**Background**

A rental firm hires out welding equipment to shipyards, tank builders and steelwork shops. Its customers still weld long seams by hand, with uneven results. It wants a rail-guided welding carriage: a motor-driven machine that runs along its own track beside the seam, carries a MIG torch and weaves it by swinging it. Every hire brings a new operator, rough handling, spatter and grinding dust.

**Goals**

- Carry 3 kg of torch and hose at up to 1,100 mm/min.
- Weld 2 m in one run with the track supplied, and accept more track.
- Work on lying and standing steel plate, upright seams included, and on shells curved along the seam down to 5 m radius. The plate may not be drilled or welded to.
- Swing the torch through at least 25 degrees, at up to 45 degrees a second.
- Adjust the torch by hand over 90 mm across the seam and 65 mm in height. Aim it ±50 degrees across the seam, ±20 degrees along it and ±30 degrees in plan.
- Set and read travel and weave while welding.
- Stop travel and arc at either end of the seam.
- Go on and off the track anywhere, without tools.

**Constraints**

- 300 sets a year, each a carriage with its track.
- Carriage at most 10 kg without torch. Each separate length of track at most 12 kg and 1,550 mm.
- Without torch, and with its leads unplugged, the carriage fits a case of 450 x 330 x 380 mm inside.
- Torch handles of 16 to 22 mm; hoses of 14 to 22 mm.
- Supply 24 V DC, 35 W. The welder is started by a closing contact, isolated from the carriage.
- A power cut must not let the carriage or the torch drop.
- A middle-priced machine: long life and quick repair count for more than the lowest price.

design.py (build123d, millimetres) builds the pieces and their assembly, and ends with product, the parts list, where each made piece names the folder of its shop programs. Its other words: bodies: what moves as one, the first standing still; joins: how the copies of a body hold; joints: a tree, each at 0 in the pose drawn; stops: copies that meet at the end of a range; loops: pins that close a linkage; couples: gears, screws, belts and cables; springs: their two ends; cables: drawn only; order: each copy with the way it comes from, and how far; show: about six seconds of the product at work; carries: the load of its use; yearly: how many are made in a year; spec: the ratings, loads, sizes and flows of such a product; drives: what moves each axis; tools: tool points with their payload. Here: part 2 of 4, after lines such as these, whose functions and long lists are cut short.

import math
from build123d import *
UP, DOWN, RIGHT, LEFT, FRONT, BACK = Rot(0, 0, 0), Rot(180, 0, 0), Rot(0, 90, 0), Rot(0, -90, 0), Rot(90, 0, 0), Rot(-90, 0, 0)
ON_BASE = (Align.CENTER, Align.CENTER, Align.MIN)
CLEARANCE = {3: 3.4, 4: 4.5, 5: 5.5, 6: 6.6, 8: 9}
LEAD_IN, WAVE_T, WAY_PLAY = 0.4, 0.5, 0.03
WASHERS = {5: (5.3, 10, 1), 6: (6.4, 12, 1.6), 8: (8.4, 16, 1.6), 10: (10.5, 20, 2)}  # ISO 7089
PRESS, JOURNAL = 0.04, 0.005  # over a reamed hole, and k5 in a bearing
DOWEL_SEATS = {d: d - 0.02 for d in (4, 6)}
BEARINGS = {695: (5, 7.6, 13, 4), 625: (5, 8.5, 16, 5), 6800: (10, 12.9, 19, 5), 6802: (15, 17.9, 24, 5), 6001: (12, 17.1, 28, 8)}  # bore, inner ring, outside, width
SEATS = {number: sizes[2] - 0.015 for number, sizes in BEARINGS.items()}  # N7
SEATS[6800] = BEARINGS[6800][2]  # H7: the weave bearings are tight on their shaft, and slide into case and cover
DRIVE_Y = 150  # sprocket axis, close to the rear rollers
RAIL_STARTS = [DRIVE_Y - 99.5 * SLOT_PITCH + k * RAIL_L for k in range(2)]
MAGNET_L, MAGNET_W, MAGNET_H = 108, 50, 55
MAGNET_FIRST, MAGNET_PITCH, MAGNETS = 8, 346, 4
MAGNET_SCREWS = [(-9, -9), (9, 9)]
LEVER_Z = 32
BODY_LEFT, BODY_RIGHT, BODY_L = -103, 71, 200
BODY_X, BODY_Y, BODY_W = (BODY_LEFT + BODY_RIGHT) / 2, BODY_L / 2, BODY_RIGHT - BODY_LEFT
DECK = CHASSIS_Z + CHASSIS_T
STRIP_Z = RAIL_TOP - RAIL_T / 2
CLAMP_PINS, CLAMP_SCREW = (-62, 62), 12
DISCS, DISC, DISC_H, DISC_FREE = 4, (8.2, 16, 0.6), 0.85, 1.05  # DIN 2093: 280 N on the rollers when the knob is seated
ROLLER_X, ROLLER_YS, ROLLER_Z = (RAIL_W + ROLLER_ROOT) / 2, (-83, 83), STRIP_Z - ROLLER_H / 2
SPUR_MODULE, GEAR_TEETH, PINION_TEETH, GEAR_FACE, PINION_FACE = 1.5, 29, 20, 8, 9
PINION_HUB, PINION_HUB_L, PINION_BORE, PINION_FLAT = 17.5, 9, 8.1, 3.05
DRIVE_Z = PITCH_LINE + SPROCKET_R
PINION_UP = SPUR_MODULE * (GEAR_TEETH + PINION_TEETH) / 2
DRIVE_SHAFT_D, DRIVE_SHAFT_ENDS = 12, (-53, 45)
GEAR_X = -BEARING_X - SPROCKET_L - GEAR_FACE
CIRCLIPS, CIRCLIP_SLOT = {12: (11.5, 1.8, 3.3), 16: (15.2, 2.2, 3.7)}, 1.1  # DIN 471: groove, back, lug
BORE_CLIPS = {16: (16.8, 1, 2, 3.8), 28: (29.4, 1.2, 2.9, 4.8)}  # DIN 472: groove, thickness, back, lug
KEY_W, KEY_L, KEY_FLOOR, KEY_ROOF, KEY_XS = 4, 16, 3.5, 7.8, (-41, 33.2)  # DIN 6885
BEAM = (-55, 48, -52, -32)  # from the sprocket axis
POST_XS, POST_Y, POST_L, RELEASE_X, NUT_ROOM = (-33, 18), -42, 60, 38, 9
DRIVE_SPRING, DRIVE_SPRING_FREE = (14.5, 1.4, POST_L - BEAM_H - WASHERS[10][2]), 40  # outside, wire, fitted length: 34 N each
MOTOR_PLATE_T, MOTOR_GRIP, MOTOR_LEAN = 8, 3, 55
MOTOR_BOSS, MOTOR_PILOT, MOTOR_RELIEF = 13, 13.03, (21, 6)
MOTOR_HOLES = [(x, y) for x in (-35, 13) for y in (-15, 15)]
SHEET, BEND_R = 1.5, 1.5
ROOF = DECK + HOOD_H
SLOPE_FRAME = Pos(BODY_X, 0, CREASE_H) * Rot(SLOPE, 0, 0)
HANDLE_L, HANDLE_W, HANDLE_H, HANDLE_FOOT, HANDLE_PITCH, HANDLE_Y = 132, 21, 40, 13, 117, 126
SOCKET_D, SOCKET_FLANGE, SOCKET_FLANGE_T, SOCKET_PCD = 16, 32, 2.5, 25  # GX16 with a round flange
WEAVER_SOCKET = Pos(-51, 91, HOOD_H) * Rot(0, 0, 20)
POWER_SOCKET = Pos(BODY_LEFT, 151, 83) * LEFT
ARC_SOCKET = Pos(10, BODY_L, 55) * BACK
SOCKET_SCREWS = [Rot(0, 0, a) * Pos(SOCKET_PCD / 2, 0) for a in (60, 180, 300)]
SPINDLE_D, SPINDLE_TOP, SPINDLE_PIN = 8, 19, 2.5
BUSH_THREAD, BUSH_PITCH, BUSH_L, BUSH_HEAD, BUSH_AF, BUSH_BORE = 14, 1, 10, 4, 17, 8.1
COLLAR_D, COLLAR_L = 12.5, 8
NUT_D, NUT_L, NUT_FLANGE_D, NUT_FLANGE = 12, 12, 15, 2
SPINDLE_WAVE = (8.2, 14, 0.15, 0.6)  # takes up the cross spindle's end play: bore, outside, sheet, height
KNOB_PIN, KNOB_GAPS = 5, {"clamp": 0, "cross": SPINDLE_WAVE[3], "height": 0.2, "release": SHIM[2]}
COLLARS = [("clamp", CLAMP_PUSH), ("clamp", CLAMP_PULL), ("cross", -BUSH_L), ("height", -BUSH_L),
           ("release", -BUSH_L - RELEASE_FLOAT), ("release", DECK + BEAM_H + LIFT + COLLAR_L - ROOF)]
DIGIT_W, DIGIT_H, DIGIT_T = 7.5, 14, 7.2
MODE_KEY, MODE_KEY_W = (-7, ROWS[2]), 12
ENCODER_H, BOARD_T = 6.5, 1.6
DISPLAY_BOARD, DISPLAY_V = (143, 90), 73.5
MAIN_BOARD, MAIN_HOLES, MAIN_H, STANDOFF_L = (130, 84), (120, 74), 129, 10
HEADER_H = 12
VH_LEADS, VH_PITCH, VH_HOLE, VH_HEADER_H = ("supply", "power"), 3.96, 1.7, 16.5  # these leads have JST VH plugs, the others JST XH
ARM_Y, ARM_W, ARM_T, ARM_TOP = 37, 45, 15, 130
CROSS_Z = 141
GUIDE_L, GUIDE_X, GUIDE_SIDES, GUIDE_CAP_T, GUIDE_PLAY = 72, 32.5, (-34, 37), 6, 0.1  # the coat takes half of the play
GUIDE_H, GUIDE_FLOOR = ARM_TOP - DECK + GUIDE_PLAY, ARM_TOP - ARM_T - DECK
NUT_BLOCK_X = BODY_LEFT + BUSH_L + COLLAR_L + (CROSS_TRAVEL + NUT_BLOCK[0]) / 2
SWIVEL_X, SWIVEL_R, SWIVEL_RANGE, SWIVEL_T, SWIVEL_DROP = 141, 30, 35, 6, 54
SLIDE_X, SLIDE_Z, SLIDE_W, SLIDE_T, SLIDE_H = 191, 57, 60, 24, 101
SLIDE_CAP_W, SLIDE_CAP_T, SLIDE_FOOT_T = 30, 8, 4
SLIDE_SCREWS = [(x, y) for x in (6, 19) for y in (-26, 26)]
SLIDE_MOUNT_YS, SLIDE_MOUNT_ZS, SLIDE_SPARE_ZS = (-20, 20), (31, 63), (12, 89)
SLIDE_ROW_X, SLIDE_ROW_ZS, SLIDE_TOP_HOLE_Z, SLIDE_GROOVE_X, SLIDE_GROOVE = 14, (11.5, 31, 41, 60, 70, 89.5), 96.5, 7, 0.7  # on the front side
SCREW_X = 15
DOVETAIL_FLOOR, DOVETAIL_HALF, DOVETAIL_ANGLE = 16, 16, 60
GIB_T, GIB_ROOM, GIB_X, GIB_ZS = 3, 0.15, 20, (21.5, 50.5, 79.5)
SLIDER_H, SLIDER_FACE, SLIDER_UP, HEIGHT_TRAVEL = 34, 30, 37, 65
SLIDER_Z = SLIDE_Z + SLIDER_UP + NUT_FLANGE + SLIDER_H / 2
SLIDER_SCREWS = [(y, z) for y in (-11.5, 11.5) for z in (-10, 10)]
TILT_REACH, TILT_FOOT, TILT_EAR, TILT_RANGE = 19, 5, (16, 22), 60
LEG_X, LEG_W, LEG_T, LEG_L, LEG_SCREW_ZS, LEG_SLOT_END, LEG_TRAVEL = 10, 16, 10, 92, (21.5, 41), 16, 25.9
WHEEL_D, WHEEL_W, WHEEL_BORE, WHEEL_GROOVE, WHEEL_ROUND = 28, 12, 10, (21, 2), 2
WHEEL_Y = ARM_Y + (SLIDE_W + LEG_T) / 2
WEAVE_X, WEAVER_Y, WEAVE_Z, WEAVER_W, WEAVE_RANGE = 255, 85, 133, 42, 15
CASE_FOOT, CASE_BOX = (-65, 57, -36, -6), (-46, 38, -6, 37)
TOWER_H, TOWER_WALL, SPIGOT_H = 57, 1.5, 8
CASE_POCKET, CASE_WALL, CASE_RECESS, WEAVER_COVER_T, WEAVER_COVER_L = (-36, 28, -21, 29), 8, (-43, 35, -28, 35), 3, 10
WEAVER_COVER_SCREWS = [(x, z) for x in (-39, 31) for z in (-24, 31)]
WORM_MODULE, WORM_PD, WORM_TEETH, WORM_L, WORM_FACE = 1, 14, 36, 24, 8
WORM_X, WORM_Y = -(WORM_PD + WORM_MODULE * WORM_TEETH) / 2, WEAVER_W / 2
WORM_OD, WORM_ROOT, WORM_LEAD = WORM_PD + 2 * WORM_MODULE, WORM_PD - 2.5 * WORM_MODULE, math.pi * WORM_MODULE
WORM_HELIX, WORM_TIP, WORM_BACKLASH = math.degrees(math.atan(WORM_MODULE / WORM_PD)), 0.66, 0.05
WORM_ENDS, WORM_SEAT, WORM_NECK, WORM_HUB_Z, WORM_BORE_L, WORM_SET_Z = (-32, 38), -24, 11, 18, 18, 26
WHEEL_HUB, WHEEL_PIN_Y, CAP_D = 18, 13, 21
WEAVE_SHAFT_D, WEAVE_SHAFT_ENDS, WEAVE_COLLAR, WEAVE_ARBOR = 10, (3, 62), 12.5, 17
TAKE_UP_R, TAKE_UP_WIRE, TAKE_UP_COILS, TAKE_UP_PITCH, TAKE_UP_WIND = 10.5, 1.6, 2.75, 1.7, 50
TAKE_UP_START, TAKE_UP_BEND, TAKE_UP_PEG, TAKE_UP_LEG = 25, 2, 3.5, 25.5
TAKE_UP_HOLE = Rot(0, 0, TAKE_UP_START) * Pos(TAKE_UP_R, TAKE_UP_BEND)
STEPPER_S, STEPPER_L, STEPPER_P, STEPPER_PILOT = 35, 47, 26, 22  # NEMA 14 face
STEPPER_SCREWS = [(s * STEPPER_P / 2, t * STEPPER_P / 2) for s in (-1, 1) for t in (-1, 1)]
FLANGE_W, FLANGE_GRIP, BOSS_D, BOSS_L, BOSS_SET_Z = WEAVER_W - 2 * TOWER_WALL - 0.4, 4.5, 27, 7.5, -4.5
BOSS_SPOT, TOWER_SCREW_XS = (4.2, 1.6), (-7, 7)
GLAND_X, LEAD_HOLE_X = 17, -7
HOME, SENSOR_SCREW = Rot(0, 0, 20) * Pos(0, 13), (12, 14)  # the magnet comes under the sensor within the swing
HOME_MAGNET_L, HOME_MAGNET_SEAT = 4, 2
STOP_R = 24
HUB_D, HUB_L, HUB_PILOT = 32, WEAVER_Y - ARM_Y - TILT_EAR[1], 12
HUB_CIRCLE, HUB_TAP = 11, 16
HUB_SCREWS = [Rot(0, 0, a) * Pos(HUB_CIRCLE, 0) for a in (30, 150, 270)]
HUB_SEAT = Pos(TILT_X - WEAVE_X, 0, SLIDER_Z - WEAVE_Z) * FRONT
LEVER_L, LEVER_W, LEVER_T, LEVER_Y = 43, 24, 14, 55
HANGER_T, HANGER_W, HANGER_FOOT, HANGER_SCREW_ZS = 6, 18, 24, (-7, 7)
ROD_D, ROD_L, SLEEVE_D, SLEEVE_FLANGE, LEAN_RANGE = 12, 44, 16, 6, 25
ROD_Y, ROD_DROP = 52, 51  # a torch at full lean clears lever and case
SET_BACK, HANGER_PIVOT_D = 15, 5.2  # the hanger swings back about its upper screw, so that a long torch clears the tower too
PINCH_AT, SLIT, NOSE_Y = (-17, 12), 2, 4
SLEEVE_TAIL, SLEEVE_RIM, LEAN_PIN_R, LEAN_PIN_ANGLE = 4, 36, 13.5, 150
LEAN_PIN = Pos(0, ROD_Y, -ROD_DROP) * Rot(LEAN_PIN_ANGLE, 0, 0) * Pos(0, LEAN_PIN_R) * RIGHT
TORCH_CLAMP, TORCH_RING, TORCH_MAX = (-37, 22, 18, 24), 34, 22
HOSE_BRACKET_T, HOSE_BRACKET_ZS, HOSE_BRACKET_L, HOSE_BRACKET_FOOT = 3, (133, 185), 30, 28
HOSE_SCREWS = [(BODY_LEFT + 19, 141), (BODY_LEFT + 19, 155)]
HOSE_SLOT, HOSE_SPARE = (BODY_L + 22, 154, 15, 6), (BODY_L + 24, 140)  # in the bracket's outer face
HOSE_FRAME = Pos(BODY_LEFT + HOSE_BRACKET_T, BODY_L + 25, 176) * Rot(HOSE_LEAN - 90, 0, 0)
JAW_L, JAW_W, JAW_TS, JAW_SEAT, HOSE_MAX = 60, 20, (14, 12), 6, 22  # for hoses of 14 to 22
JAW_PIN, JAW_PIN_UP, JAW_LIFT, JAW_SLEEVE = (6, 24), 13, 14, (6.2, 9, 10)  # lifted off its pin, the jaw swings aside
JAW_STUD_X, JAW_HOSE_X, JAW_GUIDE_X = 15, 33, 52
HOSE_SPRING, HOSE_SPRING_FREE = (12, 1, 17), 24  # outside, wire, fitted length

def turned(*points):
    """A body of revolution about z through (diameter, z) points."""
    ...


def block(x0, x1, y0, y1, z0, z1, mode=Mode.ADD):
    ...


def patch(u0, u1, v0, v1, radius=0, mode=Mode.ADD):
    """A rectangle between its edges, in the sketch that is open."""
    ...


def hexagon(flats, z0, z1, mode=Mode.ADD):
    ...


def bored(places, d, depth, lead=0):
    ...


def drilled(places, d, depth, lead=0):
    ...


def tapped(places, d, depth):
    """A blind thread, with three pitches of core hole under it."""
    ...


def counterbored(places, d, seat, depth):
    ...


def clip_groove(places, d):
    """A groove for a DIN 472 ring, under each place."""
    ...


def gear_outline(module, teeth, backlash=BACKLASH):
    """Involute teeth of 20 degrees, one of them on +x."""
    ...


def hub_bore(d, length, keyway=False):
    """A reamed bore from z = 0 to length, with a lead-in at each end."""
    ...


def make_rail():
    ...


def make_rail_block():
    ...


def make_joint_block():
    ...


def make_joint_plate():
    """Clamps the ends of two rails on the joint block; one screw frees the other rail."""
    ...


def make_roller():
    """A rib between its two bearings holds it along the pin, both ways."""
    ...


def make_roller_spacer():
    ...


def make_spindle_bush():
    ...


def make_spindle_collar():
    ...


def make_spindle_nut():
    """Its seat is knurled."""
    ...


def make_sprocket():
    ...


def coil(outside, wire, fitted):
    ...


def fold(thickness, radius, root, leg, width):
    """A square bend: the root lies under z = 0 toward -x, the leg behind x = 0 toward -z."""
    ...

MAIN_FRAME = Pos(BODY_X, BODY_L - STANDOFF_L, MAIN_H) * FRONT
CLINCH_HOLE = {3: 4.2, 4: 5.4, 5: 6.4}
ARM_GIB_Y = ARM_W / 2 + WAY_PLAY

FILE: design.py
def make_swivel_bracket():
    back = SLIDE_X - SWIVEL_X
    with BuildPart() as bracket:
        with BuildSketch():
            with Locations((back - SLIDE_W / 2, 0)):
                Circle(SLIDE_W / 2)
            patch(back - SLIDE_W / 2, back, -SLIDE_W / 2, SLIDE_W / 2)
            SlotArc(Edge.make_circle(SWIVEL_R, start_angle=-SWIVEL_RANGE, end_angle=SWIVEL_RANGE), CLEARANCE[6], mode=Mode.SUBTRACT)
        extrude(amount=SWIVEL_T)
        block(back - SWIVEL_T, back, -SLIDE_W / 2, SLIDE_W / 2, -SWIVEL_DROP, 0)
        bored([Pos(0, 0, SWIVEL_T)], 6.2, SWIVEL_T)
        bored([Pos(back, y, SLIDE_Z + z - ARM_TOP) * RIGHT for y in SLIDE_MOUNT_YS for z in SLIDE_MOUNT_ZS], CLEARANCE[5], SWIVEL_T)
    return bracket.part


# Height slide and support wheel


def dovetail(x):
    """Half the width of the slider's dovetail."""
    return DOVETAIL_HALF + (SLIDE_T - x) / math.tan(math.radians(DOVETAIL_ANGLE))


WAY_SIDES = {1: WAY_PLAY, -1: WAY_PLAY + GIB_T + GIB_ROOM}  # how far each flank of the body lies from the slider's


def make_slide_body():
    with BuildPart() as body:
        with BuildSketch():
            patch(0, SLIDE_T, -SLIDE_W / 2, SLIDE_W / 2)
            patch(5, SLIDE_T, -10, 10, mode=Mode.SUBTRACT)
            corners = ((DOVETAIL_FLOOR, -1), (SLIDE_T, -1), (SLIDE_T, 1), (DOVETAIL_FLOOR, 1))
            Polygon(*[(x, side * (dovetail(x) + WAY_SIDES[side])) for x, side in corners], align=None, mode=Mode.SUBTRACT)
            patch(DOVETAIL_FLOOR, SLIDE_T, -DOVETAIL_HALF - WAY_SIDES[-1] - 0.3, DOVETAIL_HALF + WAY_SIDES[1] + 0.3, mode=Mode.SUBTRACT)
        extrude(amount=SLIDE_H)
        tapped([Pos(x, y, SLIDE_H) for x, y in SLIDE_SCREWS] + [Pos(x, y) * DOWN for x, y in SLIDE_SCREWS], 3, 7)
        tapped([Pos(0, y, z) * LEFT for y in SLIDE_MOUNT_YS for z in SLIDE_MOUNT_ZS + SLIDE_SPARE_ZS], 5, 10.5)
        tapped([Pos(LEG_X, SLIDE_W / 2, z) * BACK for z in LEG_SCREW_ZS], 5, 10.5)
        bored([Pos(GIB_X, -SLIDE_W / 2, z) * FRONT for z in GIB_ZS], 4, 11)
        drilled([Pos(SLIDE_ROW_X, -SLIDE_W / 2, z) * FRONT for z in SLIDE_ROW_ZS], 2.5, 3)
        drilled([Pos(SLIDE_ROW_X, -SLIDE_W / 2, SLIDE_TOP_HOLE_Z) * FRONT], 3.5, 3)
        with BuildSketch(), Locations((SLIDE_GROOVE_X, -SLIDE_W / 2)):
            RegularPolygon(SLIDE_GROOVE, 4)
        extrude(amount=SLIDE_H, mode=Mode.SUBTRACT)
    return body.part


def make_slide_cap():
    with BuildPart() as cap:
        block(0, SLIDE_CAP_W, -SLIDE_W / 2, SLIDE_W / 2, 0, SLIDE_CAP_T)
        counterbored([Pos(x, y, SLIDE_CAP_T) for x, y in SLIDE_SCREWS], 3, 3.5, SLIDE_CAP_T)
        bored([Pos(SCREW_X, 0, SLIDE_CAP_T)], BUSH_THREAD, SLIDE_CAP_T)
    return cap.part


def make_slide_foot():
    with BuildPart() as foot:
        with BuildSketch():
            patch(0, SLIDE_T + 2, -SLIDE_W / 2, SLIDE_W / 2, 1)
            with Locations(*SLIDE_SCREWS):
                Circle(CLEARANCE[3] / 2, mode=Mode.SUBTRACT)
        extrude(amount=SLIDE_FOOT_T)
    return foot.part


def make_slider():
    sole, land = DOVETAIL_FLOOR + WAY_PLAY, DOVETAIL_FLOOR + 1
    half = [(SLIDER_FACE, DOVETAIL_HALF), (SLIDE_T, DOVETAIL_HALF), (land, dovetail(land)), (sole, dovetail(land)), (sole, 9), (6, 9)]
    with BuildPart() as slider:
        with BuildSketch():
            Polygon(*half, *[(x, -y) for x, y in reversed(half)], align=None)
        extrude(amount=SLIDER_H / 2, both=True)
        bored([Pos(SCREW_X, 0, -SLIDER_H / 2) * DOWN], NUT_D, SLIDER_H, LEAD_IN)
        bored([Pos(SCREW_X, 0, SLIDER_H / 2)], 15, 11)  # takes the spindle's collar at the top of the travel
        tapped([Pos(SLIDER_FACE, y, z) * RIGHT for y, z in SLIDER_SCREWS], 4, 8.5)
    return slider.part


GIB_SECTION = [(x, -dovetail(x) - WAY_PLAY - t) for x, t in ((DOVETAIL_FLOOR + 0.2, GIB_T), (SLIDE_T - 0.6, GIB_T), (SLIDE_T - 0.6, 0), (DOVETAIL_FLOOR + 0.2, 0))]
GIB_L = SLIDE_H - 0.4


def make_gib():
    with BuildPart() as gib:
        with BuildSketch():
            Polygon(*GIB_SECTION, align=None)
        extrude(amount=GIB_L)
    return gib.part


def make_tilt_bracket():
    with BuildPart() as bracket:
        block(0, TILT_FOOT, -DOVETAIL_HALF, TILT_EAR[1], -SLIDER_H / 2, SLIDER_H / 2)
        with BuildSketch(Plane.XZ.offset(-TILT_EAR[1])):
            patch(0, TILT_REACH, -SLIDER_H / 2, SLIDER_H / 2)
            with Locations((TILT_REACH, 0)):
                Circle(SLIDER_H / 2)
                Circle(4.1, mode=Mode.SUBTRACT)
                SlotArc(Edge.make_circle(HUB_CIRCLE, start_angle=90 - TILT_RANGE, end_angle=90 + TILT_RANGE), 4.2, mode=Mode.SUBTRACT)  # ends the tilt
        extrude(amount=TILT_EAR[1] - TILT_EAR[0])
        bored([Pos(0, y, z) * LEFT for y, z in SLIDER_SCREWS], CLEARANCE[4], TILT_FOOT)
    return bracket.part


def make_tilt_hub():
    with BuildPart() as hub:
        Cylinder(HUB_D / 2, HUB_L, align=ON_BASE)
        chamfer(hub.edges().filter_by(GeomType.CIRCLE), 0.5)
        add(turned((0, 0), (HUB_PILOT - 0.05, 0), (HUB_PILOT - 0.05, -1.5), (HUB_PILOT - 1.05, -2), (0, -2)))
        tapped([Pos(0, 0, HUB_L)], 8, HUB_TAP)
        drilled([Pos(0, HUB_CIRCLE, HUB_L)], DOWEL_SEATS[4], 9, LEAD_IN)
        counterbored([place * Pos(0, 0, HUB_L) for place in HUB_SCREWS], 4, 8, HUB_L)
    return hub.part


def make_wheel_leg():
    bottom, top = LEG_SLOT_END, SLIDE_Z + LEG_SCREW_ZS[1] - WHEEL_D / 2
    with BuildPart() as leg:
        with BuildSketch(Plane.XZ):
            patch(-LEG_W / 2, LEG_W / 2, -8, LEG_L, 2)
            with Locations((0, (top + bottom) / 2)):
                SlotCenterToCenter(top - bottom, CLEARANCE[5], rotation=90, mode=Mode.SUBTRACT)
        extrude(amount=LEG_T / 2, both=True)
        bored([Pos(LEG_W / 2, 0) * RIGHT], 8, LEG_W, LEAD_IN)
    return leg.part


def make_support_wheel():
    """Runs on the hot plate beside the seam."""
    root, wide = WHEEL_GROOVE
    with BuildPart() as wheel:
        with BuildSketch(Plane.XZ) as section:
            patch(0, WHEEL_D / 2, 0, WHEEL_W)
            patch(root / 2, WHEEL_D, (WHEEL_W - wide) / 2, (WHEEL_W + wide) / 2, mode=Mode.SUBTRACT)
            fillet(section.vertices().group_by(Axis.X)[-1], WHEEL_ROUND)
        revolve(axis=Axis.Z)
        hub_bore(WHEEL_BORE, WHEEL_W)
    return wheel.part


# Weaver


def make_weaver_case():
    top = CASE_BOX[3]
    with BuildPart() as case:
        with BuildSketch(Plane.XZ):
            patch(*CASE_FOOT)
            patch(*CASE_BOX)
        extrude(amount=-WEAVER_W)
        # Gear room and the cover's seat
        with BuildSketch(Plane.XZ.offset(-WEAVER_W)):
            patch(*CASE_POCKET, 6.5)
        extrude(amount=WEAVER_W - CASE_WALL, mode=Mode.SUBTRACT)
        with BuildSketch(Plane.XZ.offset(-WEAVER_W)):
            patch(*CASE_RECESS, 4.5)
        extrude(amount=WEAVER_COVER_T, mode=Mode.SUBTRACT)
        tapped([Pos(x, WEAVER_W - WEAVER_COVER_T, z) * BACK for x, z in WEAVER_COVER_SCREWS], 3, 7)
        bored([Pos(0, CASE_WALL) * BACK], SEATS[6800], 5, LEAD_IN)
        bored([Pos(0, CASE_WALL) * BACK], 15, 6)
        tapped([Pos(SENSOR_SCREW[0], CASE_WALL, SENSOR_SCREW[1]) * BACK], 3, 4.5)
        # Worm line
        bored([Pos(WORM_X, WORM_Y, top)], BOSS_D, 12, LEAD_IN)
        bored([Pos(WORM_X, WEAVER_W - WEAVER_COVER_T, top + BOSS_SET_Z) * BACK], 4, 8)
        bored([Pos(WORM_X, WORM_Y, CASE_FOOT[2]) * DOWN], CAP_D, WORM_SEAT - 5 - CASE_FOOT[2], LEAD_IN)
        bored([Pos(WORM_X, WORM_Y, WORM_SEAT - 5) * DOWN], SEATS[625], -WORM_SEAT, LEAD_IN)
        clip_groove([Pos(WORM_X, WORM_Y, WORM_SEAT) * DOWN], 16)
        # Cable ways
        bored([Pos(GLAND_X, WORM_Y, top)], 12, 10)
        bored([Pos(LEAD_HOLE_X, WORM_Y, top)], 4.5, 10)
        # Seat of the tilt hub
        bored([HUB_SEAT], HUB_PILOT, 2.5, LEAD_IN)
        bored([HUB_SEAT * place for place in HUB_SCREWS[:2]], 4, CASE_WALL)
        tapped([HUB_SEAT * HUB_SCREWS[2]], 4, 9)
    return case.part


def make_motor_flange():
    """Screwed to the stepper's face; a set screw in the spot on its boss clocks and holds it."""
    boss = BOSS_D - 0.04
    with BuildPart() as flange:
        with BuildSketch():
            RectangleRounded(FLANGE_W, FLANGE_W, 2)
            with Locations((FLANGE_W / 2 + 5, 0)):
                Circle(8, mode=Mode.SUBTRACT)  # way for the leads
        extrude(amount=SPIGOT_H)
        add(turned((0, 0), (boss, 0), (boss, 0.2 - BOSS_L), (boss - 0.4, -BOSS_L), (0, -BOSS_L)))
        bored([Pos(0, 0, SPIGOT_H)], STEPPER_PILOT + 0.1, 2.5, LEAD_IN)
        bored([Pos(0, 0, SPIGOT_H)], WORM_OD + 1, SPIGOT_H + BOSS_L)
        counterbored([Pos(x, y) * DOWN for x, y in STEPPER_SCREWS], 3, SPIGOT_H - FLANGE_GRIP, SPIGOT_H)
        tapped([Pos(x, FLANGE_W / 2, SPIGOT_H / 2) * BACK for x in TOWER_SCREW_XS], 3, 5.5)
        bored([Pos(0, BOSS_D / 2, BOSS_SET_Z) * BACK], *BOSS_SPOT)
    return flange.part


def make_weaver_cover():
    with BuildPart() as cover:
        for (x0, x1, z0, z1), radius, play, depth in ((CASE_RECESS, 4.5, 0.2, WEAVER_COVER_T), (CASE_POCKET, 7, 0.04, WEAVER_COVER_L)):
            with BuildSketch(Plane.XZ):
                patch(x0 + play, x1 - play, z0 + play, z1 - play, radius)
            extrude(amount=depth)
        bored([Pos(0, -WEAVER_COVER_L) * FRONT], SEATS[6800], 5.2, LEAD_IN)
        bored([BACK], 17, 3, LEAD_IN)  # lip seal
        bored([BACK], 14, WEAVER_COVER_L)
        bored([Pos(x, 0, z) * BACK for x, z in WEAVER_COVER_SCREWS], CLEARANCE[3], WEAVER_COVER_T)
        with BuildSketch(Plane.XZ):  # hard stops just beyond the swing
            SlotArc(Edge.make_circle(STOP_R, start_angle=179 - WEAVE_RANGE, end_angle=181 + WEAVE_RANGE), 5)
        extrude(amount=3, mode=Mode.SUBTRACT)
    return cover.part


def make_tower():
    with BuildPart() as tower:
        with BuildSketch():
            Rectangle(WEAVER_W, WEAVER_W)
            Rectangle(WEAVER_W - 2 * TOWER_WALL, WEAVER_W - 2 * TOWER_WALL, mode=Mode.SUBTRACT)
        extrude(amount=TOWER_H - TOWER_WALL)
        bored([Pos(x, WEAVER_W / 2, SPIGOT_H / 2) * BACK for x in TOWER_SCREW_XS], CLEARANCE[3], TOWER_WALL)
    return tower.part


def make_tower_lid():
    with BuildPart() as lid:
        Box(WEAVER_W, WEAVER_W, TOWER_WALL, align=ON_BASE)
    return lid.part


WORM_CLIP_Z, WORM_JOURNAL = WORM_SEAT - 5.65, BEARINGS[625][0] + JOURNAL
WORM_BLANK = [(4.4, WORM_ENDS[0]), (WORM_JOURNAL, WORM_ENDS[0] + 0.3), (WORM_JOURNAL, WORM_CLIP_Z), (3.2, WORM_CLIP_Z), (3.2, WORM_SEAT - 5),
              (WORM_JOURNAL, WORM_SEAT - 5), (WORM_JOURNAL, WORM_SEAT), (7.5, WORM_SEAT), (7.5, -WORM_L / 2), (WORM_NECK, -WORM_L / 2), (WORM_OD, 2.5 - WORM_L / 2),
              (WORM_OD, WORM_L / 2), (WORM_NECK, WORM_L / 2), (WORM_NECK, WORM_HUB_Z), (WORM_OD, WORM_HUB_Z), (WORM_OD, WORM_ENDS[1] - 0.5), (WORM_OD - 1, WORM_ENDS[1])]


def worm_blank():
    with BuildPart() as blank:
        add(turned((0, WORM_ENDS[0]), *WORM_BLANK, (0, WORM_ENDS[1])))
        drilled([Pos(0, 0, WORM_ENDS[1])], 5, WORM_BORE_L, LEAD_IN)
    return blank.part


def worm_groove():
    """One turn of the thread's groove, from +x at z = 0."""
    depth = (WORM_OD - WORM_ROOT) / 2 + 0.2
    wide = WORM_TIP / 2 + depth * math.tan(math.radians(20))
    with BuildPart() as groove:
        with BuildLine() as path:
            Helix(WORM_LEAD, WORM_LEAD, WORM_PD / 2)
        with BuildSketch(Plane.XZ):
            Polygon((WORM_ROOT / 2, -WORM_TIP / 2), (WORM_ROOT / 2 + depth, -wide), (WORM_ROOT / 2 + depth, wide), (WORM_ROOT / 2, WORM_TIP / 2), align=None)
        sweep(path=path.line, is_frenet=True)
    return groove.part


def make_worm():
    groove = worm_groove()
    with BuildPart() as worm:
        add(worm_blank(), rotation=(0, 0, 45))
        for turn in range(-5, 5):
            with Locations((0, 0, turn * WORM_LEAD)):
                add(groove, mode=Mode.SUBTRACT)
        bored([Pos(0, WORM_OD / 2, WORM_SET_Z) * BACK], 3, WORM_OD / 2)
    return worm.part


def make_worm_wheel():
    """The teeth lie about z = 0, the hub toward +z."""
    # Helical teeth without a throat
    twist = math.degrees(WORM_FACE * math.tan(math.radians(WORM_HELIX)) / (WORM_MODULE * WORM_TEETH / 2))
    nose = WORM_Y - CASE_WALL
    face = (Pos(0, 0, -WORM_FACE / 2) * Rot(0, 0, -twist / 2) * gear_outline(WORM_MODULE, WORM_TEETH, WORM_BACKLASH)).face()
    with BuildPart() as wheel:
        add(Solid.extrude_linear_with_rotation(face, (0, 0, -WORM_FACE / 2), (0, 0, WORM_FACE), twist))
        add(turned((0, 0), (WHEEL_HUB, 0), (WHEEL_HUB, nose - 1), (WEAVE_COLLAR, nose - 1), (WEAVE_COLLAR, nose), (0, nose)))
        bored([Pos(0, 0, nose), Pos(0, 0, -WORM_FACE / 2) * DOWN], WEAVE_SHAFT_D, nose, 0.3)
        bored([Pos(0, WHEEL_HUB / 2, WORM_Y - WHEEL_PIN_Y) * BACK], 3, WHEEL_HUB)
        drilled([HOME * Pos(0, 0, WORM_FACE / 2)], 4.1, HOME_MAGNET_SEAT)
        drilled([Pos(0, 0, -WORM_FACE / 2) * DOWN * TAKE_UP_HOLE], TAKE_UP_WIRE + 0.1, 5.5, 1)
    return wheel.part


def take_up_path():
    """A peg in the wheel, a left-hand coil, and a leg that lies on the gear room's floor."""
    start = Rot(0, 0, TAKE_UP_START) * Pos(0, 0, TAKE_UP_PITCH / 2)
    turns = start * Edge.make_helix(TAKE_UP_PITCH, TAKE_UP_COILS * TAKE_UP_PITCH, TAKE_UP_R, lefthand=True)
    knee = (start * Pos(TAKE_UP_R, TAKE_UP_BEND, -TAKE_UP_BEND)).position
    leg = Vector((turns % 1).X, (turns % 1).Y).normalized() * TAKE_UP_LEG
    return [Edge.make_line(knee - (0, 0, TAKE_UP_PEG), knee), Edge.make_tangent_arc(knee, (0, 0, 1), turns @ 0), turns, Edge.make_line(turns @ 1, turns @ 1 + leg)]


def make_take_up_spring():
    path = Wire(take_up_path())
    with BuildPart() as spring:
        with BuildSketch(Plane(path @ 0)):
            Circle(TAKE_UP_WIRE / 2)
        sweep(path=path)
    return spring.part


def make_weave_shaft():
    start, end = WEAVE_SHAFT_ENDS
    d, collar = WEAVE_SHAFT_D + JOURNAL, (WORM_Y + WORM_FACE / 2, WEAVER_W - WEAVER_COVER_L)
    with BuildPart() as shaft:
        add(turned((0, start), (d - 1, start), (d, start + 0.5), (d, collar[0]), (WEAVE_ARBOR, collar[0]), (WEAVE_ARBOR, collar[1] - 1),
                   (WEAVE_COLLAR, collar[1] - 1), (WEAVE_COLLAR, collar[1]), (d, collar[1]), (d, end - 1.5), (d - 1.2, end), (0, end)))
        bored([Pos(0, d / 2, z) * BACK for z in (WHEEL_PIN_Y, LEVER_Y)], 3, d)
    return shaft.part


def make_bearing_cap():
    seat, high = CAP_D + PRESS, WORM_SEAT - 5 - CASE_FOOT[2]
    with BuildPart() as cap:
        add(turned((0, 0), (seat, 0), (seat, high - 0.5), (seat - 1, high), (0, high)))
        bored([Pos(0, 0, high)], 12, high - 2.5)
    return cap.part


# Torch holder


def make_weave_lever():
    with BuildPart() as lever:
        with BuildSketch(Plane.XZ):
            Circle(LEVER_W / 2)
            patch(-LEVER_L, 0, -LEVER_W / 2, LEVER_W / 2)
        extrude(amount=LEVER_T / 2, both=True)
        bored([Pos(0, -LEVER_T / 2) * FRONT], WEAVE_SHAFT_D, LEVER_T, LEAD_IN)
        bored([Pos(-STOP_R, -LEVER_T / 2) * FRONT], DOWEL_SEATS[4], LEVER_T, LEAD_IN)
        bored([Pos(0, 0, LEVER_W / 2)], 3, LEVER_W)
        tapped([Pos(-LEVER_L, 0, z) * LEFT for z in HANGER_SCREW_ZS], 5, 11.5)
    return lever.part

def make_hanger():
    low, high, (slot_z, pivot_z) = -ROD_DROP - HANGER_FOOT / 2, -ROD_DROP + HANGER_FOOT / 2, HANGER_SCREW_ZS
    with BuildPart() as hanger:
        with BuildSketch(Plane.YZ) as upright:
            patch(-HANGER_W / 2, HANGER_W / 2, -ROD_DROP + SLIT / 2, 13)
            patch(0, ROD_Y, -ROD_DROP + SLIT / 2, high)
            fillet(upright.vertices().group_by(Axis.Y)[-1], HANGER_W / 2 - 1)
            fillet(upright.vertices().sort_by_distance((HANGER_W / 2, high))[0], 6.5)
            with Locations((0, pivot_z)):
                SlotArc(Edge.make_circle(pivot_z - slot_z, start_angle=270 - SET_BACK, end_angle=270), CLEARANCE[5], mode=Mode.SUBTRACT)
        extrude(amount=-HANGER_T)
        with BuildSketch(Plane.YZ) as foot:
            patch(NOSE_Y, ROD_Y + HANGER_FOOT / 2, low, high)
            fillet(foot.vertices().group_by(Axis.X)[-1], HANGER_FOOT / 2 - 1)
            patch(0, ROD_Y, -ROD_DROP - SLIT / 2, -ROD_DROP + SLIT / 2, mode=Mode.SUBTRACT)
        extrude(amount=-HANGER_FOOT)
        bored([Pos(0, ROD_Y, -ROD_DROP) * RIGHT], SLEEVE_D, HANGER_FOOT, LEAD_IN)
        bored([Pos(0, 0, pivot_z) * RIGHT], HANGER_PIVOT_D, HANGER_T)
        drilled([LEAN_PIN], DOWEL_SEATS[4], 9, LEAD_IN)
        bored([Pos(*PINCH_AT, high)], CLEARANCE[5], HANGER_FOOT / 2)
        bored([Pos(*PINCH_AT, low) * DOWN], 5, HANGER_FOOT / 2)
    return hanger.part


def make_insulating_sleeve():
    """Keeps the welding current out of the weaver's bearings."""
    d, end, groove = SLEEVE_D - 0.04, -HANGER_FOOT - SLEEVE_TAIL, CIRCLIPS[SLEEVE_D][0]
    with BuildPart() as sleeve:
        add(turned((0, end), (d - 1, end), (d, end + 0.5), (d, 0), (SLEEVE_RIM, 0), (SLEEVE_RIM, SLEEVE_FLANGE), (0, SLEEVE_FLANGE)))
        with BuildSketch(Plane.XZ):
            patch(groove / 2, d, -HANGER_FOOT - CIRCLIP_SLOT, -HANGER_FOOT)  # DIN 471
        revolve(axis=Axis.Z, mode=Mode.SUBTRACT)
        with BuildSketch():
            SlotArc(Edge.make_circle(LEAN_PIN_R, start_angle=LEAN_PIN_ANGLE + 90 - LEAN_RANGE, end_angle=LEAN_PIN_ANGLE + 90 + LEAN_RANGE), 4.2)  # ends the lean
        extrude(amount=SLEEVE_FLANGE, dir=(0, 0, 1), mode=Mode.SUBTRACT)
        bored([Pos(0, 0, SLEEVE_FLANGE)], ROD_D, SLEEVE_FLANGE - end, LEAD_IN)
    return sleeve.part


def make_torch_rod():
    """Pinned in the clamp, and knurled under the sleeve."""
    with BuildPart() as rod:
        Cylinder((ROD_D + PRESS) / 2, ROD_L, align=ON_BASE)
        chamfer(rod.edges().filter_by(GeomType.CIRCLE), 0.6)
        bored([Pos(ROD_D, 0, 8) * RIGHT], 3, 2 * ROD_D)
    return rod.part


def make_torch_clamp():
    """A vee and a thumb screw take torch handles of 16 to 22 mm."""
    back, front, wide, high = TORCH_CLAMP
    r = TORCH_MAX / 2 + 0.5
    with BuildPart() as clamp:
        with BuildSketch() as outline:
            patch(back, front, -wide / 2, wide / 2, 2)
            Circle(TORCH_RING / 2)
            fillet(outline.vertices().sort_by_distance((0, 0, 0))[:4], 6.5)
        extrude(amount=high / 2, both=True)
        with BuildSketch() as vee:
            Circle(r)
            with Locations((-r / math.sqrt(2), 0)):
                Rectangle(r, r, rotation=45)
            fillet(vee.vertices().sort_by(Axis.X)[0], 4.5)
        extrude(amount=high, both=True, mode=Mode.SUBTRACT)
        drilled([Pos(back, 0) * LEFT], ROD_D, 17, LEAD_IN)
        bored([Pos(back + 8, 0, high / 2)], 3, high)
        bored([Pos(front, 0) * RIGHT], 5, front)
    return clamp.part


# Hose holder

JAW_SCREWS = [Pos(0, y, -JAW_TS[0] / 2) * LEFT for y in (-5.5, 5.5)]


def make_hose_bracket():
    low, high = HOSE_BRACKET_ZS
    angle = fold(HOSE_BRACKET_T, HOSE_BRACKET_T + 1, HOSE_BRACKET_FOOT, HOSE_BRACKET_L, high - low)
    with BuildPart() as bracket:
        with Locations(Plane((BODY_LEFT, BODY_L, (low + high) / 2), (-1, 0, 0), (0, -1, 0)).location):
            add(angle)
        bored([Pos(x, BODY_L, z) * FRONT for x, z in HOSE_SCREWS], CLEARANCE[4], HOSE_BRACKET_T)
        bored([HOSE_FRAME * place * Pos(0, 0, HOSE_BRACKET_T) for place in JAW_SCREWS] + [Pos(BODY_LEFT, *HOSE_SPARE) * LEFT], CLEARANCE[4], HOSE_BRACKET_T)
        with BuildSketch(Plane.YZ.offset(BODY_LEFT)), Locations(HOSE_SLOT[:2]):
            SlotOverall(*HOSE_SLOT[2:], rotation=90)
        extrude(amount=HOSE_BRACKET_T, mode=Mode.SUBTRACT)
    return bracket.part


def hose_seat(side):
    with BuildSketch(Plane.XZ) as seat, Locations((JAW_HOSE_X, side * (HOSE_MAX / 2 - JAW_SEAT))):
        Circle(HOSE_MAX / 2)
    extrude(seat.sketch, amount=JAW_W, both=True, mode=Mode.SUBTRACT)


def make_fixed_jaw():
    with BuildPart() as jaw:
        block(0, JAW_L, -JAW_W / 2, JAW_W / 2, -JAW_TS[0], 0)
        hose_seat(1)
        bored([Pos(JAW_STUD_X, 0)], 6, JAW_TS[0])
        bored([Pos(JAW_GUIDE_X, 0)], DOWEL_SEATS[6], JAW_TS[0], LEAD_IN)
        tapped(JAW_SCREWS, 4, 8.5)
    return jaw.part


def make_moving_jaw():
    with BuildPart() as jaw:
        block(3, JAW_L, -JAW_W / 2, JAW_W / 2, 0, JAW_TS[1])
        hose_seat(-1)
        bored([Pos(x, 0) * DOWN for x in (JAW_STUD_X, JAW_GUIDE_X)], 6.2, JAW_TS[1], LEAD_IN)
    return jaw.part


def make_hose_spring():
    return coil(*HOSE_SPRING)


# Standard parts


def ring(bore, outside, high):
    with BuildPart() as part:
        Cylinder(outside / 2, high, align=ON_BASE)
        Hole(bore / 2)
    return part.part


def shank(d, length):
    tip = min(0.12 * d, 0.6)
    return [(0, -length), (d - 2 * tip, -length), (d, tip - length)]


def make_cap_screw(d, length):
    head, key = {3: (5.5, 2.5), 4: (7, 3), 5: (8.5, 4), 6: (10, 5), 8: (13, 6)}[d]
    with BuildPart() as screw:
        add(turned(*shank(d, length), (d, 0), (head, 0), (head, 0.9 * d), (head - 0.2 * d, d), (0, d)))
        hexagon(key, 0.45 * d, d, Mode.SUBTRACT)
    return screw.part


def make_button_screw(d, length):
    with BuildPart() as screw:
        with BuildSketch(Plane.XZ):
            with BuildLine():
                Polyline((0.5 * d, 0.55 * d), (0, 0.55 * d), *[(x / 2, z) for x, z in shank(d, length)], (d / 2, 0), (0.95 * d, 0), (0.95 * d, 0.08 * d))
                RadiusArc((0.5 * d, 0.55 * d), (0.95 * d, 0.08 * d), d)
            make_face()
        revolve(axis=Axis.Z)
        hexagon({3: 2, 4: 2.5, 5: 3}[d], 0.2 * d, d, Mode.SUBTRACT)
    return screw.part


def make_countersunk_screw(d, length):
    with BuildPart() as screw:
        add(turned(*shank(d, length), (d, -0.62 * d), (2.24 * d, 0), (0, 0)))
        hexagon({4: 2.5, 5: 3}[d], -0.55 * d, 0, Mode.SUBTRACT)
    return screw.part


def make_set_screw(d, length):
    with BuildPart() as screw:
        add(turned(*shank(d, length), (d, 0), (0, 0)))
        hexagon(d / 2, -0.4 * length, 0, Mode.SUBTRACT)
    return screw.part


def make_shoulder_screw(d, length):
    thread, reach, head, high, key = {8: (6, 11, 13, 5.5, 4), 10: (8, 13, 16, 7, 5)}[d]
    with BuildPart() as screw:
        add(turned(*shank(thread, reach), (thread, 0), (d - 0.03, 0), (d - 0.03, length), (head, length), (head, length + high - 0.5), (head - 1, length + high), (0, length + high)))
        hexagon(key, length + 0.4 * high, length + high, Mode.SUBTRACT)
    return screw.part


def make_thumb_screw():
    with BuildPart() as screw:
        add(turned(*shank(5, 20), (5, 0), (10, 0), (10, 7.5), (19, 7.5), (20, 8), (20, 11), (19, 11.5), (0, 11.5)))
        with Locations((0, 0, 9.5)), PolarLocations(10.2, 24):
            Cylinder(0.6, 4, mode=Mode.SUBTRACT)
    return screw.part


def make_nut(d, flats, high):
    with BuildPart() as nut:
        hexagon(flats, 0, high)
        Hole(d / 2)
    return nut.part


def make_lock_nut(d, flats, high, overall):
    with BuildPart() as nut:
        hexagon(flats, 0, high)
        Cylinder(0.47 * flats, overall, align=ON_BASE)
        Hole(d / 2)
    return nut.part


def make_hexagon_screw(d, length, flats, high):
    with BuildPart() as screw:
        hexagon(flats, 0, high)
        add(turned(*shank(d, length), (d, 0), (0, 0)))
    return screw.part


def make_disc_spring():
    bore, outside, thick = DISC
    low, high = -DISC_H / 2, DISC_H / 2
    return turned((outside, low), (outside, low + thick), (bore, high), (bore, high - thick))


def make_wave_washer():
    bore, outside, thick, high = SPINDLE_WAVE
    turns = [math.radians(10 * k) for k in range(36)]
    rims = [Edge.make_spline([(d / 2 * math.cos(a), d / 2 * math.sin(a), (high - thick) * (1 + math.cos(3 * a)) / 2) for a in turns], periodic=True) for d in (bore, outside)]
    with BuildPart() as washer:
        extrude(Face.make_surface_from_curves(*rims), amount=thick, dir=(0, 0, 1))
    return washer.part


def make_clinch_nut(d):
    body, high = {3: (6.3, 1.5), 4: (7.9, 2), 5: (8.7, 2)}[d]
    return turned((d, -0.9), (CLINCH_HOLE[d], -0.9), (CLINCH_HOLE[d], 0), (body, 0), (body, high), (d, high))


def make_dowel(d, length):
    return turned((0, 0), (0.8 * d, 0), (d, 0.1 * d), (d, length - 0.1 * d), (0.8 * d, length), (0, length))


def make_spring_pin(d, length):
    half = length / 2
    with BuildPart() as pin:
        add(turned((0.6 * d, -half), (0.8 * d, -half), (d, 0.6 - half), (d, half - 0.6), (0.8 * d, half), (0.6 * d, half)))
        block(-0.06 * d, 0.06 * d, -d, 0, -half, half, Mode.SUBTRACT)
    return pin.part


def make_key():
    with BuildPart() as key:
        with BuildSketch(Plane.YZ.offset(KEY_FLOOR)):
            SlotOverall(KEY_L, KEY_W, rotation=90)
        extrude(amount=KEY_W)
    return key.part


def make_circlip(d):
    groove, back, lug = CIRCLIPS[d]
    r = groove / 2
    with BuildPart() as clip:
        with BuildSketch():
            with Locations((0, 0.2 * back)):
                Circle(r + 0.8 * back)
            patch(-5, 5, -d, -0.6 * r)
            Circle(r + lug, mode=Mode.INTERSECT)
            Circle(r, mode=Mode.SUBTRACT)
            patch(-1.65, 1.65, -d, 0, mode=Mode.SUBTRACT)
            with Locations((-3.3, 2.4 - r - lug), (3.3, 2.4 - r - lug)):
                Circle(0.85, mode=Mode.SUBTRACT)
        extrude(amount=1)
    return clip.part


def make_bore_clip(d):
    groove, thick, back, lug = BORE_CLIPS[d]
    r = groove / 2
    with BuildPart() as clip:
        with BuildSketch():
            Circle(r)
            with Locations((0, -0.2 * back)):
                Circle(r - 0.8 * back, mode=Mode.SUBTRACT)
            patch(-0.3 * r, 0.3 * r, -d, 0, mode=Mode.SUBTRACT)
            with Locations(*[Rot(0, 0, a) * Pos(0, lug / 2 - r + 0.1) for a in (-30, 30)]):
                Circle(lug / 2 - 0.1)
                Circle(0.85, mode=Mode.SUBTRACT)
        extrude(amount=-thick)
    return clip.part


def make_e_clip():
    with BuildPart() as clip:
        add(ring(3.2, 7, 0.6))
        block(0, 4, -1.35, 1.35, 0, 0.6, Mode.SUBTRACT)
    return clip.part


def make_inner_ring(number):
    bore, shoulder, _, wide = BEARINGS[number]
    return ring(bore, shoulder, wide)


def make_outer_ring(number):
    _, shoulder, outside, wide = BEARINGS[number]
    return ring(shoulder + 0.1, outside, wide)


def make_lip_seal():
    return turned((11, 0), (17, 0), (17, -3), (15.5, -3), (15.5, -1), (12.5, -1), (12, -2.6), (10, -2.2))


# Bought units


def star(d, high, hub):
    """A seven-lobed grip on its hub."""
    with BuildPart() as knob:
        with BuildSketch(Plane.XY.offset(high / 2)) as lobes:
            Circle(d / 2)
            with PolarLocations(0.55 * d, 7):
                Circle(0.13 * d, mode=Mode.SUBTRACT)
            fillet(lobes.vertices(), 0.05 * d)
        extrude(amount=high / 2)
        with Locations((0, 0, high - 2 * d)):
            Sphere(2 * d, rotation=(90, 0, 0), mode=Mode.INTERSECT)
        add(turned((0, 0), (hub, 0), (hub, high / 2 - 3), (hub + 8, high / 2), (0, high / 2)))
    return knob.part


def make_star_knob(d, high):
    with BuildPart() as knob:
        add(star(d, high, 17))
        bored([DOWN], SPINDLE_D + 0.05, 16, LEAD_IN)
        bored([Pos(10, 0, KNOB_PIN) * RIGHT], SPINDLE_PIN, 20)
    return knob.part


def make_hose_knob():
    with BuildPart() as knob:
        add(star(38, 22, 17))
        add(turned(*shank(6, 40), (6, 0), (0, 0)))
    return knob.part


def make_handle():
    half = HANDLE_L / 2
    with BuildPart() as handle:
        with BuildSketch(Plane.YZ) as side:
            with BuildLine():
                Polyline((11 - half, HANDLE_H - 3), (-half, HANDLE_FOOT), (-half, 0), (18 - half, 0), (20 - half, HANDLE_H - 11))
                ThreePointArc((20 - half, HANDLE_H - 11), (0, HANDLE_H - 8), (half - 20, HANDLE_H - 11))
                Polyline((half - 20, HANDLE_H - 11), (half - 18, 0), (half, 0), (half, HANDLE_FOOT), (half - 11, HANDLE_H - 3))
                ThreePointArc((half - 11, HANDLE_H - 3), (0, HANDLE_H), (11 - half, HANDLE_H - 3))
            make_face()
            fillet([v for v in side.vertices() if v.Y > 1], 4)
        extrude(amount=HANDLE_W / 2, both=True)
        fillet([e for f in handle.faces().filter_by(Axis.X) for e in f.edges() if e.center().Z > 0.1], 1.5)
        with BuildSketch(Plane.XY.offset(HANDLE_FOOT)), Locations((0, -half), (0, half)):
            RectangleRounded(HANDLE_W - 5, 28, 2)
        extrude(amount=HANDLE_H, mode=Mode.SUBTRACT)
        bored([Pos(0, s * HANDLE_PITCH / 2, HANDLE_FOOT) for s in (-1, 1)], CLEARANCE[5], HANDLE_FOOT)
    return handle.part


def make_magnet():
    half = MAGNET_L / 2
    with BuildPart() as magnet:
        Box(MAGNET_L - 6, MAGNET_W - 2, MAGNET_H, align=ON_BASE)
        with Locations((1.5 - half, 0), (half - 1.5, 0)):
            Box(3, MAGNET_W, MAGNET_H, align=ON_BASE)  # end plates
        with BuildSketch(Plane.YZ):
            Polygon((-14, 0), (14, 0), (0, 8), align=None)
        extrude(amount=half, both=True, mode=Mode.SUBTRACT)
        bored([Pos(half, 0, LEVER_Z) * RIGHT], 10.1, 15)
        bored([Pos(x, y, MAGNET_H) for x, y in MAGNET_SCREWS], 6, 10)
        with Locations(*[Pos(half, y, LEVER_Z - 6) * RIGHT for y in (-18, 18)]):
            Cylinder(2, 10, align=ON_BASE)  # the lever's stops
    return magnet.part


def make_magnet_lever():
    with BuildPart() as lever:
        add(turned((0, -15), (10, -15), (10, 0.1), (18, 0.1), (18, 12), (16, 13), (0, 13)))
        with BuildSketch(Plane.XY.offset(6)):
            patch(-4, 4, 0, 28, 3)
        extrude(amount=8)
    return lever.part


def make_travel_motor():
    with BuildPart() as motor:
        with BuildSketch():
            patch(-40, 18, -20, 20, 3)
        extrude(amount=-33)
        Cylinder(MOTOR_BOSS / 2, 1, align=ON_BASE)
        can = turned((0, 0), (31.5, 0), (31.5, 50.5), (29, 52), (29, 60), (0, 60))  # motor and encoder cap
        with Locations(Pos(-40, 0, -16.5) * LEFT):
            add(can)
        bored([Pos(0, 0, 1)], 8.1, 31)
        bored([Pos(x, y) for x, y in MOTOR_HOLES], 4, 6)
    return motor.part


def make_travel_motor_shaft():
    with BuildPart() as shaft:
        add(turned((0, -30), (8, -30), (8, 14.6), (7.2, 15), (0, 15)))
        block(-5, -3, -4, 4, 3, 15, Mode.SUBTRACT)
    return shaft.part


def make_stepper():
    with BuildPart() as motor:
        Box(STEPPER_S, STEPPER_S, STEPPER_L, align=ON_BASE)
        chamfer(motor.edges().filter_by(Axis.Z), 4)
        with Locations((0, 0, -2)):
            Cylinder(STEPPER_PILOT / 2, 2, align=ON_BASE)
        bored([Pos(0, 0, -2) * DOWN], 5.1, 30)
        bored([Pos(x, y) * DOWN for x, y in STEPPER_SCREWS], 3, 4)
    return motor.part


def make_stepper_shaft():
    with BuildPart() as shaft:
        add(turned(*shank(5, 22), (5, 28), (0, 28)))
        block(-3, 3, 2, 3, -22, -7, Mode.SUBTRACT)
    return shaft.part


def make_home_sensor():
    with BuildPart() as sensor:
        with BuildSketch():
            patch(-16, 4, -4, 4, 1)
        extrude(amount=5)
        Hole(1.6)
    return sensor.part


def make_gland():
    with BuildPart() as gland:
        add(turned((0, -7), (12, -7), (12, 6), (14.4, 6), (14.4, 16), (13, 19), (9.4, 21), (0, 21)))
        hexagon(15, 0, 4)
        hexagon(15, 6, 13)
        Hole(3.55)
    return gland.part


def make_socket():
    t = SOCKET_FLANGE_T
    with BuildPart() as socket:
        add(turned((0, -12), (11, -12), (11, -8), (15.6, -8), (15.6, 0), (SOCKET_FLANGE, 0), (SOCKET_FLANGE, t - 0.5), (SOCKET_FLANGE - 1, t),
                   (SOCKET_D, t), (SOCKET_D, 9), (13, 9), (13, -2), (0, -2)))
        bored([place * Pos(0, 0, t) for place in SOCKET_SCREWS], 3.2, t)
    return socket.part


def make_plug():
    with BuildPart() as plug:
        add(turned((0, -2), (12.8, -2), (12.8, 9), (SOCKET_D, 9), (SOCKET_D, 4.5), (19, 4.5), (19, 12), (17, 13), (17, 31), (13, 35), (13, 41), (10, 41), (10, 30), (0, 30)))
        with BuildSketch(Plane.XY.offset(35.5)):
            RectangleRounded(19, 6, 1.5)  # cable clamp
            Circle(5, mode=Mode.SUBTRACT)
        extrude(amount=5)
        with Locations(*[Pos(x, -3, 38) * FRONT for x in (-7.2, 7.2)]):
            add(turned((0, 0), (4, 0), (4, 1), (3, 1.6), (0, 1.6)))  # the clamp's screws
            block(-0.3, 0.3, -2, 2, 0.8, 1.6, Mode.SUBTRACT)
        with Locations((0, 0, 4.5)), PolarLocations(9.7, 30):
            Cylinder(0.5, 8, align=ON_BASE, mode=Mode.SUBTRACT)  # knurl of the coupling ring
        with Locations((0, 0, 16)), PolarLocations(9.2, 10):
            Cylinder(1.3, 13, align=ON_BASE, mode=Mode.SUBTRACT)  # flutes of the shell
    return plug.part


def make_bend_sleeve():
    return turned((7.1, 30), (10, 30), (10, 43), (8.6, 56), (7.1, 56))


def make_dust_cap():
    reach = 43
    cup = turned((0, 0), (20, 0), (21, 1), (21, 4), (20, 4.5), (20, 9), (21, 9.5), (21, 11), (17, 11), (17, 2), (0, 2))
    with BuildPart() as cap:
        with BuildSketch(Plane.XY.offset(SOCKET_FLANGE_T)):
            Circle(9.5)
            patch(0, reach - 9, -2, 2)
            Circle(SOCKET_D / 2, mode=Mode.SUBTRACT)
        extrude(amount=1.2)
        with Locations((reach, 0)):
            add(cup)
    return cap.part


def make_limit_switch():
    with BuildPart() as switch:
        block(-6, 6, -6, 6, -SHEET - 16, -SHEET)
        with Locations((0, 0, -SHEET)):
            Cylinder(4, 8, align=ON_BASE)
        bored([Pos(0, 0, 8 - SHEET)], 5.1, 10)
    return switch.part


def make_limit_plunger():
    return turned((0, -SHEET), (5, -SHEET), (5, 9), (7, 9), (7, 12), (5, 13), (0, 13))


def make_limit_nut():
    return turned((8, 0), (13, 0), (13, 2), (10.5, 6), (8, 6))


def make_readout(digits):
    with BuildPart() as readout:
        Box(digits * DIGIT_W, DIGIT_H, DIGIT_T, align=ON_BASE)
    return readout.part


def make_encoder():
    with BuildPart() as encoder:
        block(-6, 6, -6, 6, -ENCODER_H, 0)
        Cylinder(3.5, 5, align=ON_BASE)
        bored([Pos(0, 0, 5)], 5.1, 8)
    return encoder.part


def make_encoder_shaft():
    with BuildPart() as shaft:
        add(turned((0, -3), (5, -3), (5, 5.2), (6, 5.2), (6, 14.5), (5, 15), (0, 15)))
        block(-3, 3, 1.5, 3, 8, 15, Mode.SUBTRACT)
    return shaft.part


def make_control_knob():
    with BuildPart() as knob:
        add(turned((0, 4), (14, 4), (14, 6), (12.5, 17), (11, 18), (0, 18)))
        with Locations((0, 0, 7)), PolarLocations(7.2, 12):
            Cylinder(1, 11, align=ON_BASE, mode=Mode.SUBTRACT)
        bored([Pos(0, 0, 4) * DOWN], 10.4, 1.5)
        bored([Pos(0, 0, 4) * DOWN], 6, 11)
        block(-3, 3, 1.5, 3.5, 8.5, 15)  # bears on the shaft's flat
        block(-0.5, 0.5, 0, 7, 17.5, 18, Mode.SUBTRACT)  # pointer
    return knob.part


def make_toggle():
    with BuildPart() as toggle:
        block(-8, 8, -6, 6, -16, 0)
        Cylinder(6, 8, align=ON_BASE)
        bored([Pos(0, 0, 8)], 6.1, 5)
    return toggle.part


def make_toggle_lever():
    with BuildPart() as lever:
        with Locations((0, 0, 6)):
            Sphere(3)
        add(turned((0, 6), (2.6, 6), (3.2, 13.7), (8.5, 13.7), (8, 20.5), (5.5, 22.5), (0, 22.5)))
    return lever.part


def make_toggle_boot():
    with BuildPart() as boot:
        add(turned((0, 0), (19, 0), (19, 1.5), (15, 2), (15, 7.5), (9.5, 11), (0, 11)))
        hexagon(16, 1.5, 6)
        add(turned((0, 0), (12, 0), (12, 7), (6.6, 10), (6.6, 11), (0, 11)), mode=Mode.SUBTRACT)
    return boot.part


def make_mode_switch():
    with BuildPart() as switch:
        Box(MODE_KEY_W, MODE_KEY_W, 3.5, align=ON_BASE)
        bored([Pos(0, 0, 3.5)], 6.9, 2.5)
    return switch.part


def make_mode_key():
    with BuildPart() as key:
        with BuildSketch(Plane.XY.offset(5)):
            RectangleRounded(MODE_KEY_W, MODE_KEY_W, 1.5)
        extrude(amount=2.8)
        with Locations((0, 0, 1.3)):
            Cylinder(3.4, 4, align=ON_BASE)
    return key.part


def make_header(ways):
    """A keyed JST XH header with its lead's plug in it."""
    with BuildPart() as header:
        Box(2.5 * ways + 2.4, 5.8, 7, align=ON_BASE)
        Box(2.5 * ways + 0.8, 4.1, HEADER_H, align=ON_BASE)
    return header.part


def make_vh_header(ways):
    """A latching JST VH header with its lead's plug in it."""
    half = VH_PITCH * (ways - 1) / 2 + 1.95
    with BuildPart() as header:
        block(-half, half, -4.8, 2, 0, VH_HEADER_H)
        block(1.2 - half, half - 1.2, 2, 3.7, 0, 9.4)  # lock wall
        block(-2.5, 2.5, 2, 5.7, 6, VH_HEADER_H)  # latch
    return header.part


# Places

MAGNET_AT = [Pos(0, start + MAGNET_FIRST + k * MAGNET_PITCH) for start in RAIL_STARTS for k in range(MAGNETS)]
JOINT_AT = MAGNET_AT[::MAGNETS]
BLOCK_AT = [place for k, place in enumerate(MAGNET_AT) if k % MAGNETS]
ROLLER_AT = [Pos(side * ROLLER_X, BODY_Y + y, ROLLER_Z) for side in (1, -1) for y in ROLLER_YS]
HOUSING = Pos(0, 0, DECK)
PANEL, MAIN, HOSE = HOUSING * SLOPE_FRAME, HOUSING * MAIN_FRAME, HOUSING * HOSE_FRAME
DISPLAY = PANEL * Pos(0, DISPLAY_V, -ENCODER_H - BOARD_T)
SOCKETS = [HOUSING * place for place in (WEAVER_SOCKET, POWER_SOCKET, ARC_SOCKET)]
INSIDE = Pos(0, 0, -SHEET) * DOWN
DRIVE = Pos(0, DRIVE_Y, DRIVE_Z)
AXLE = DRIVE * RIGHT
PLATE = AXLE * Pos(0, 0, BEAM[0] - MOTOR_PLATE_T)
PINION = AXLE * Pos(-PINION_UP, 0, GEAR_X + GEAR_FACE - PINION_FACE - PINION_HUB_L)
GUIDE = Pos(GUIDE_X, ARM_Y, DECK)
SWIVEL = Pos(SWIVEL_X, ARM_Y, ARM_TOP)
SLIDE = Pos(SLIDE_X, ARM_Y, SLIDE_Z)
SLIDER = Pos(SLIDE_X, ARM_Y, SLIDER_Z)
WHEEL = Pos(SLIDE_X + LEG_X - LEG_W / 2, WHEEL_Y, WHEEL_D / 2) * RIGHT
WEAVER = Pos(WEAVE_X, WEAVER_Y, WEAVE_Z)
WORM, HUB, WORM_WHEEL = WEAVER * Pos(WORM_X, WORM_Y), WEAVER * HUB_SEAT, WEAVER * Pos(0, WORM_Y) * FRONT
TAKE_UP = WEAVER * Pos(0, WORM_Y + WORM_FACE / 2) * BACK
HANGER = WEAVER * Pos(-LEVER_L, LEVER_Y)
SLEEVE, TORCH = HANGER * Pos(0, ROD_Y, -ROD_DROP), WEAVER * Pos(0, LEVER_Y + ROD_Y, -ROD_DROP)
GLAND, FLANGE = WEAVER * Pos(GLAND_X, WORM_Y, CASE_BOX[3]), WORM * Pos(0, 0, CASE_BOX[3])
SENSOR = WEAVER * Pos(SENSOR_SCREW[0], CASE_WALL, SENSOR_SCREW[1]) * BACK
SPINDLE_AT = {"clamp": Pos(BODY_LEFT, BODY_Y + CLAMP_SCREW, STRIP_Z) * LEFT, "cross": Pos(BODY_LEFT, ARM_Y, CROSS_Z) * LEFT,
              "height": SLIDE * Pos(SCREW_X, 0, SLIDE_H + SLIDE_CAP_T), "release": Pos(RELEASE_X, DRIVE_Y + POST_Y, ROOF) * Rot(0, 0, -90)}
KNOB_AT = {name: at * Pos(0, 0, BUSH_HEAD + KNOB_GAPS[name]) for name, at in SPINDLE_AT.items()}
COLLAR_AT = [SPINDLE_AT[name] * Pos(0, 0, top - COLLAR_L) for name, top in COLLARS]
NUT_AT = {"clamp": SPINDLE_AT["clamp"], "cross": Pos(NUT_BLOCK_X, ARM_Y, CROSS_Z), "height": SLIDER * Pos(SCREW_X, 0, -SLIDER_H / 2) * DOWN,
          "release": Pos(RELEASE_X, DRIVE_Y + POST_Y, DECK + NUT_ROOM) * DOWN}
DRIVE_SPRING_AT = [Pos(x, DRIVE_Y + POST_Y, DECK + POST_L - DRIVE_SPRING[2]) for x in POST_XS]
ARM_GIB = GUIDE * Pos(0, ARM_GIB_Y, GUIDE_FLOOR + ARM_T / 2) * BACK
GIB_TIP = -dovetail(GIB_X - 1.52) - WAY_PLAY - GIB_T

if __name__ == "__main__":
    magnet, magnet_lever, rail_block, joint_block, rail, joint_plate = make_magnet(), make_magnet_lever(), make_rail_block(), make_joint_block(), make_rail(), make_joint_plate()
    roller, roller_spacer, sprocket, key, circlip = make_roller(), make_roller_spacer(), make_sprocket(), make_key(), make_circlip(DRIVE_SHAFT_D)
    spindle_bush, spindle_collar, spindle_nut, star_knob = make_spindle_bush(), make_spindle_collar(), make_spindle_nut(), make_star_knob(38, 26)
    handle, socket, thumb_screw, post = make_handle(), make_socket(), make_thumb_screw(), make_shoulder_screw(10, POST_L)
    limit_switch, limit_plunger, limit_nut = make_limit_switch(), make_limit_plunger(), make_limit_nut()
    encoder, encoder_shaft, encoder_nut, control_knob = make_encoder(), make_encoder_shaft(), make_nut(7, 10, 2), make_control_knob()
    toggle, toggle_lever, toggle_boot = make_toggle(), make_toggle_lever(), make_toggle_boot()
    guide_bush, standoff, weld_nut, gib_nut = ring(10.02, 12, 15), ring(3, 4.2, STANDOFF_L), make_nut(BUSH_THREAD, 21, 7), make_nut(4, 7, 3.2)
    disc, socket_nut, post_nut, leg_screw = make_disc_spring(), make_lock_nut(3, 5.5, 2.4, 4), make_nut(8, 13, 4), make_hexagon_screw(5, 20, 8, 3.5)
    cap = {size: make_cap_screw(*size) for size in ((3, 8), (3, 10), (4, 8), (4, 12), (4, 25), (5, 14), (5, 16), (5, 35), (5, 40), (6, 20))}
    button = {size: make_button_screw(*size) for size in ((3, 6), (3, 8), (3, 10), (4, 8), (4, 10), (5, 12), (5, 16))}
    sunk = {size: make_countersunk_screw(*size) for size in ((4, 12), (4, 16), (5, 16))}
    washer = {d: ring(*sizes) for d, sizes in WASHERS.items()}
    dowel = {size: make_dowel(*size) for size in ((4, 10), (4, 12), (4, 16), JAW_PIN)}
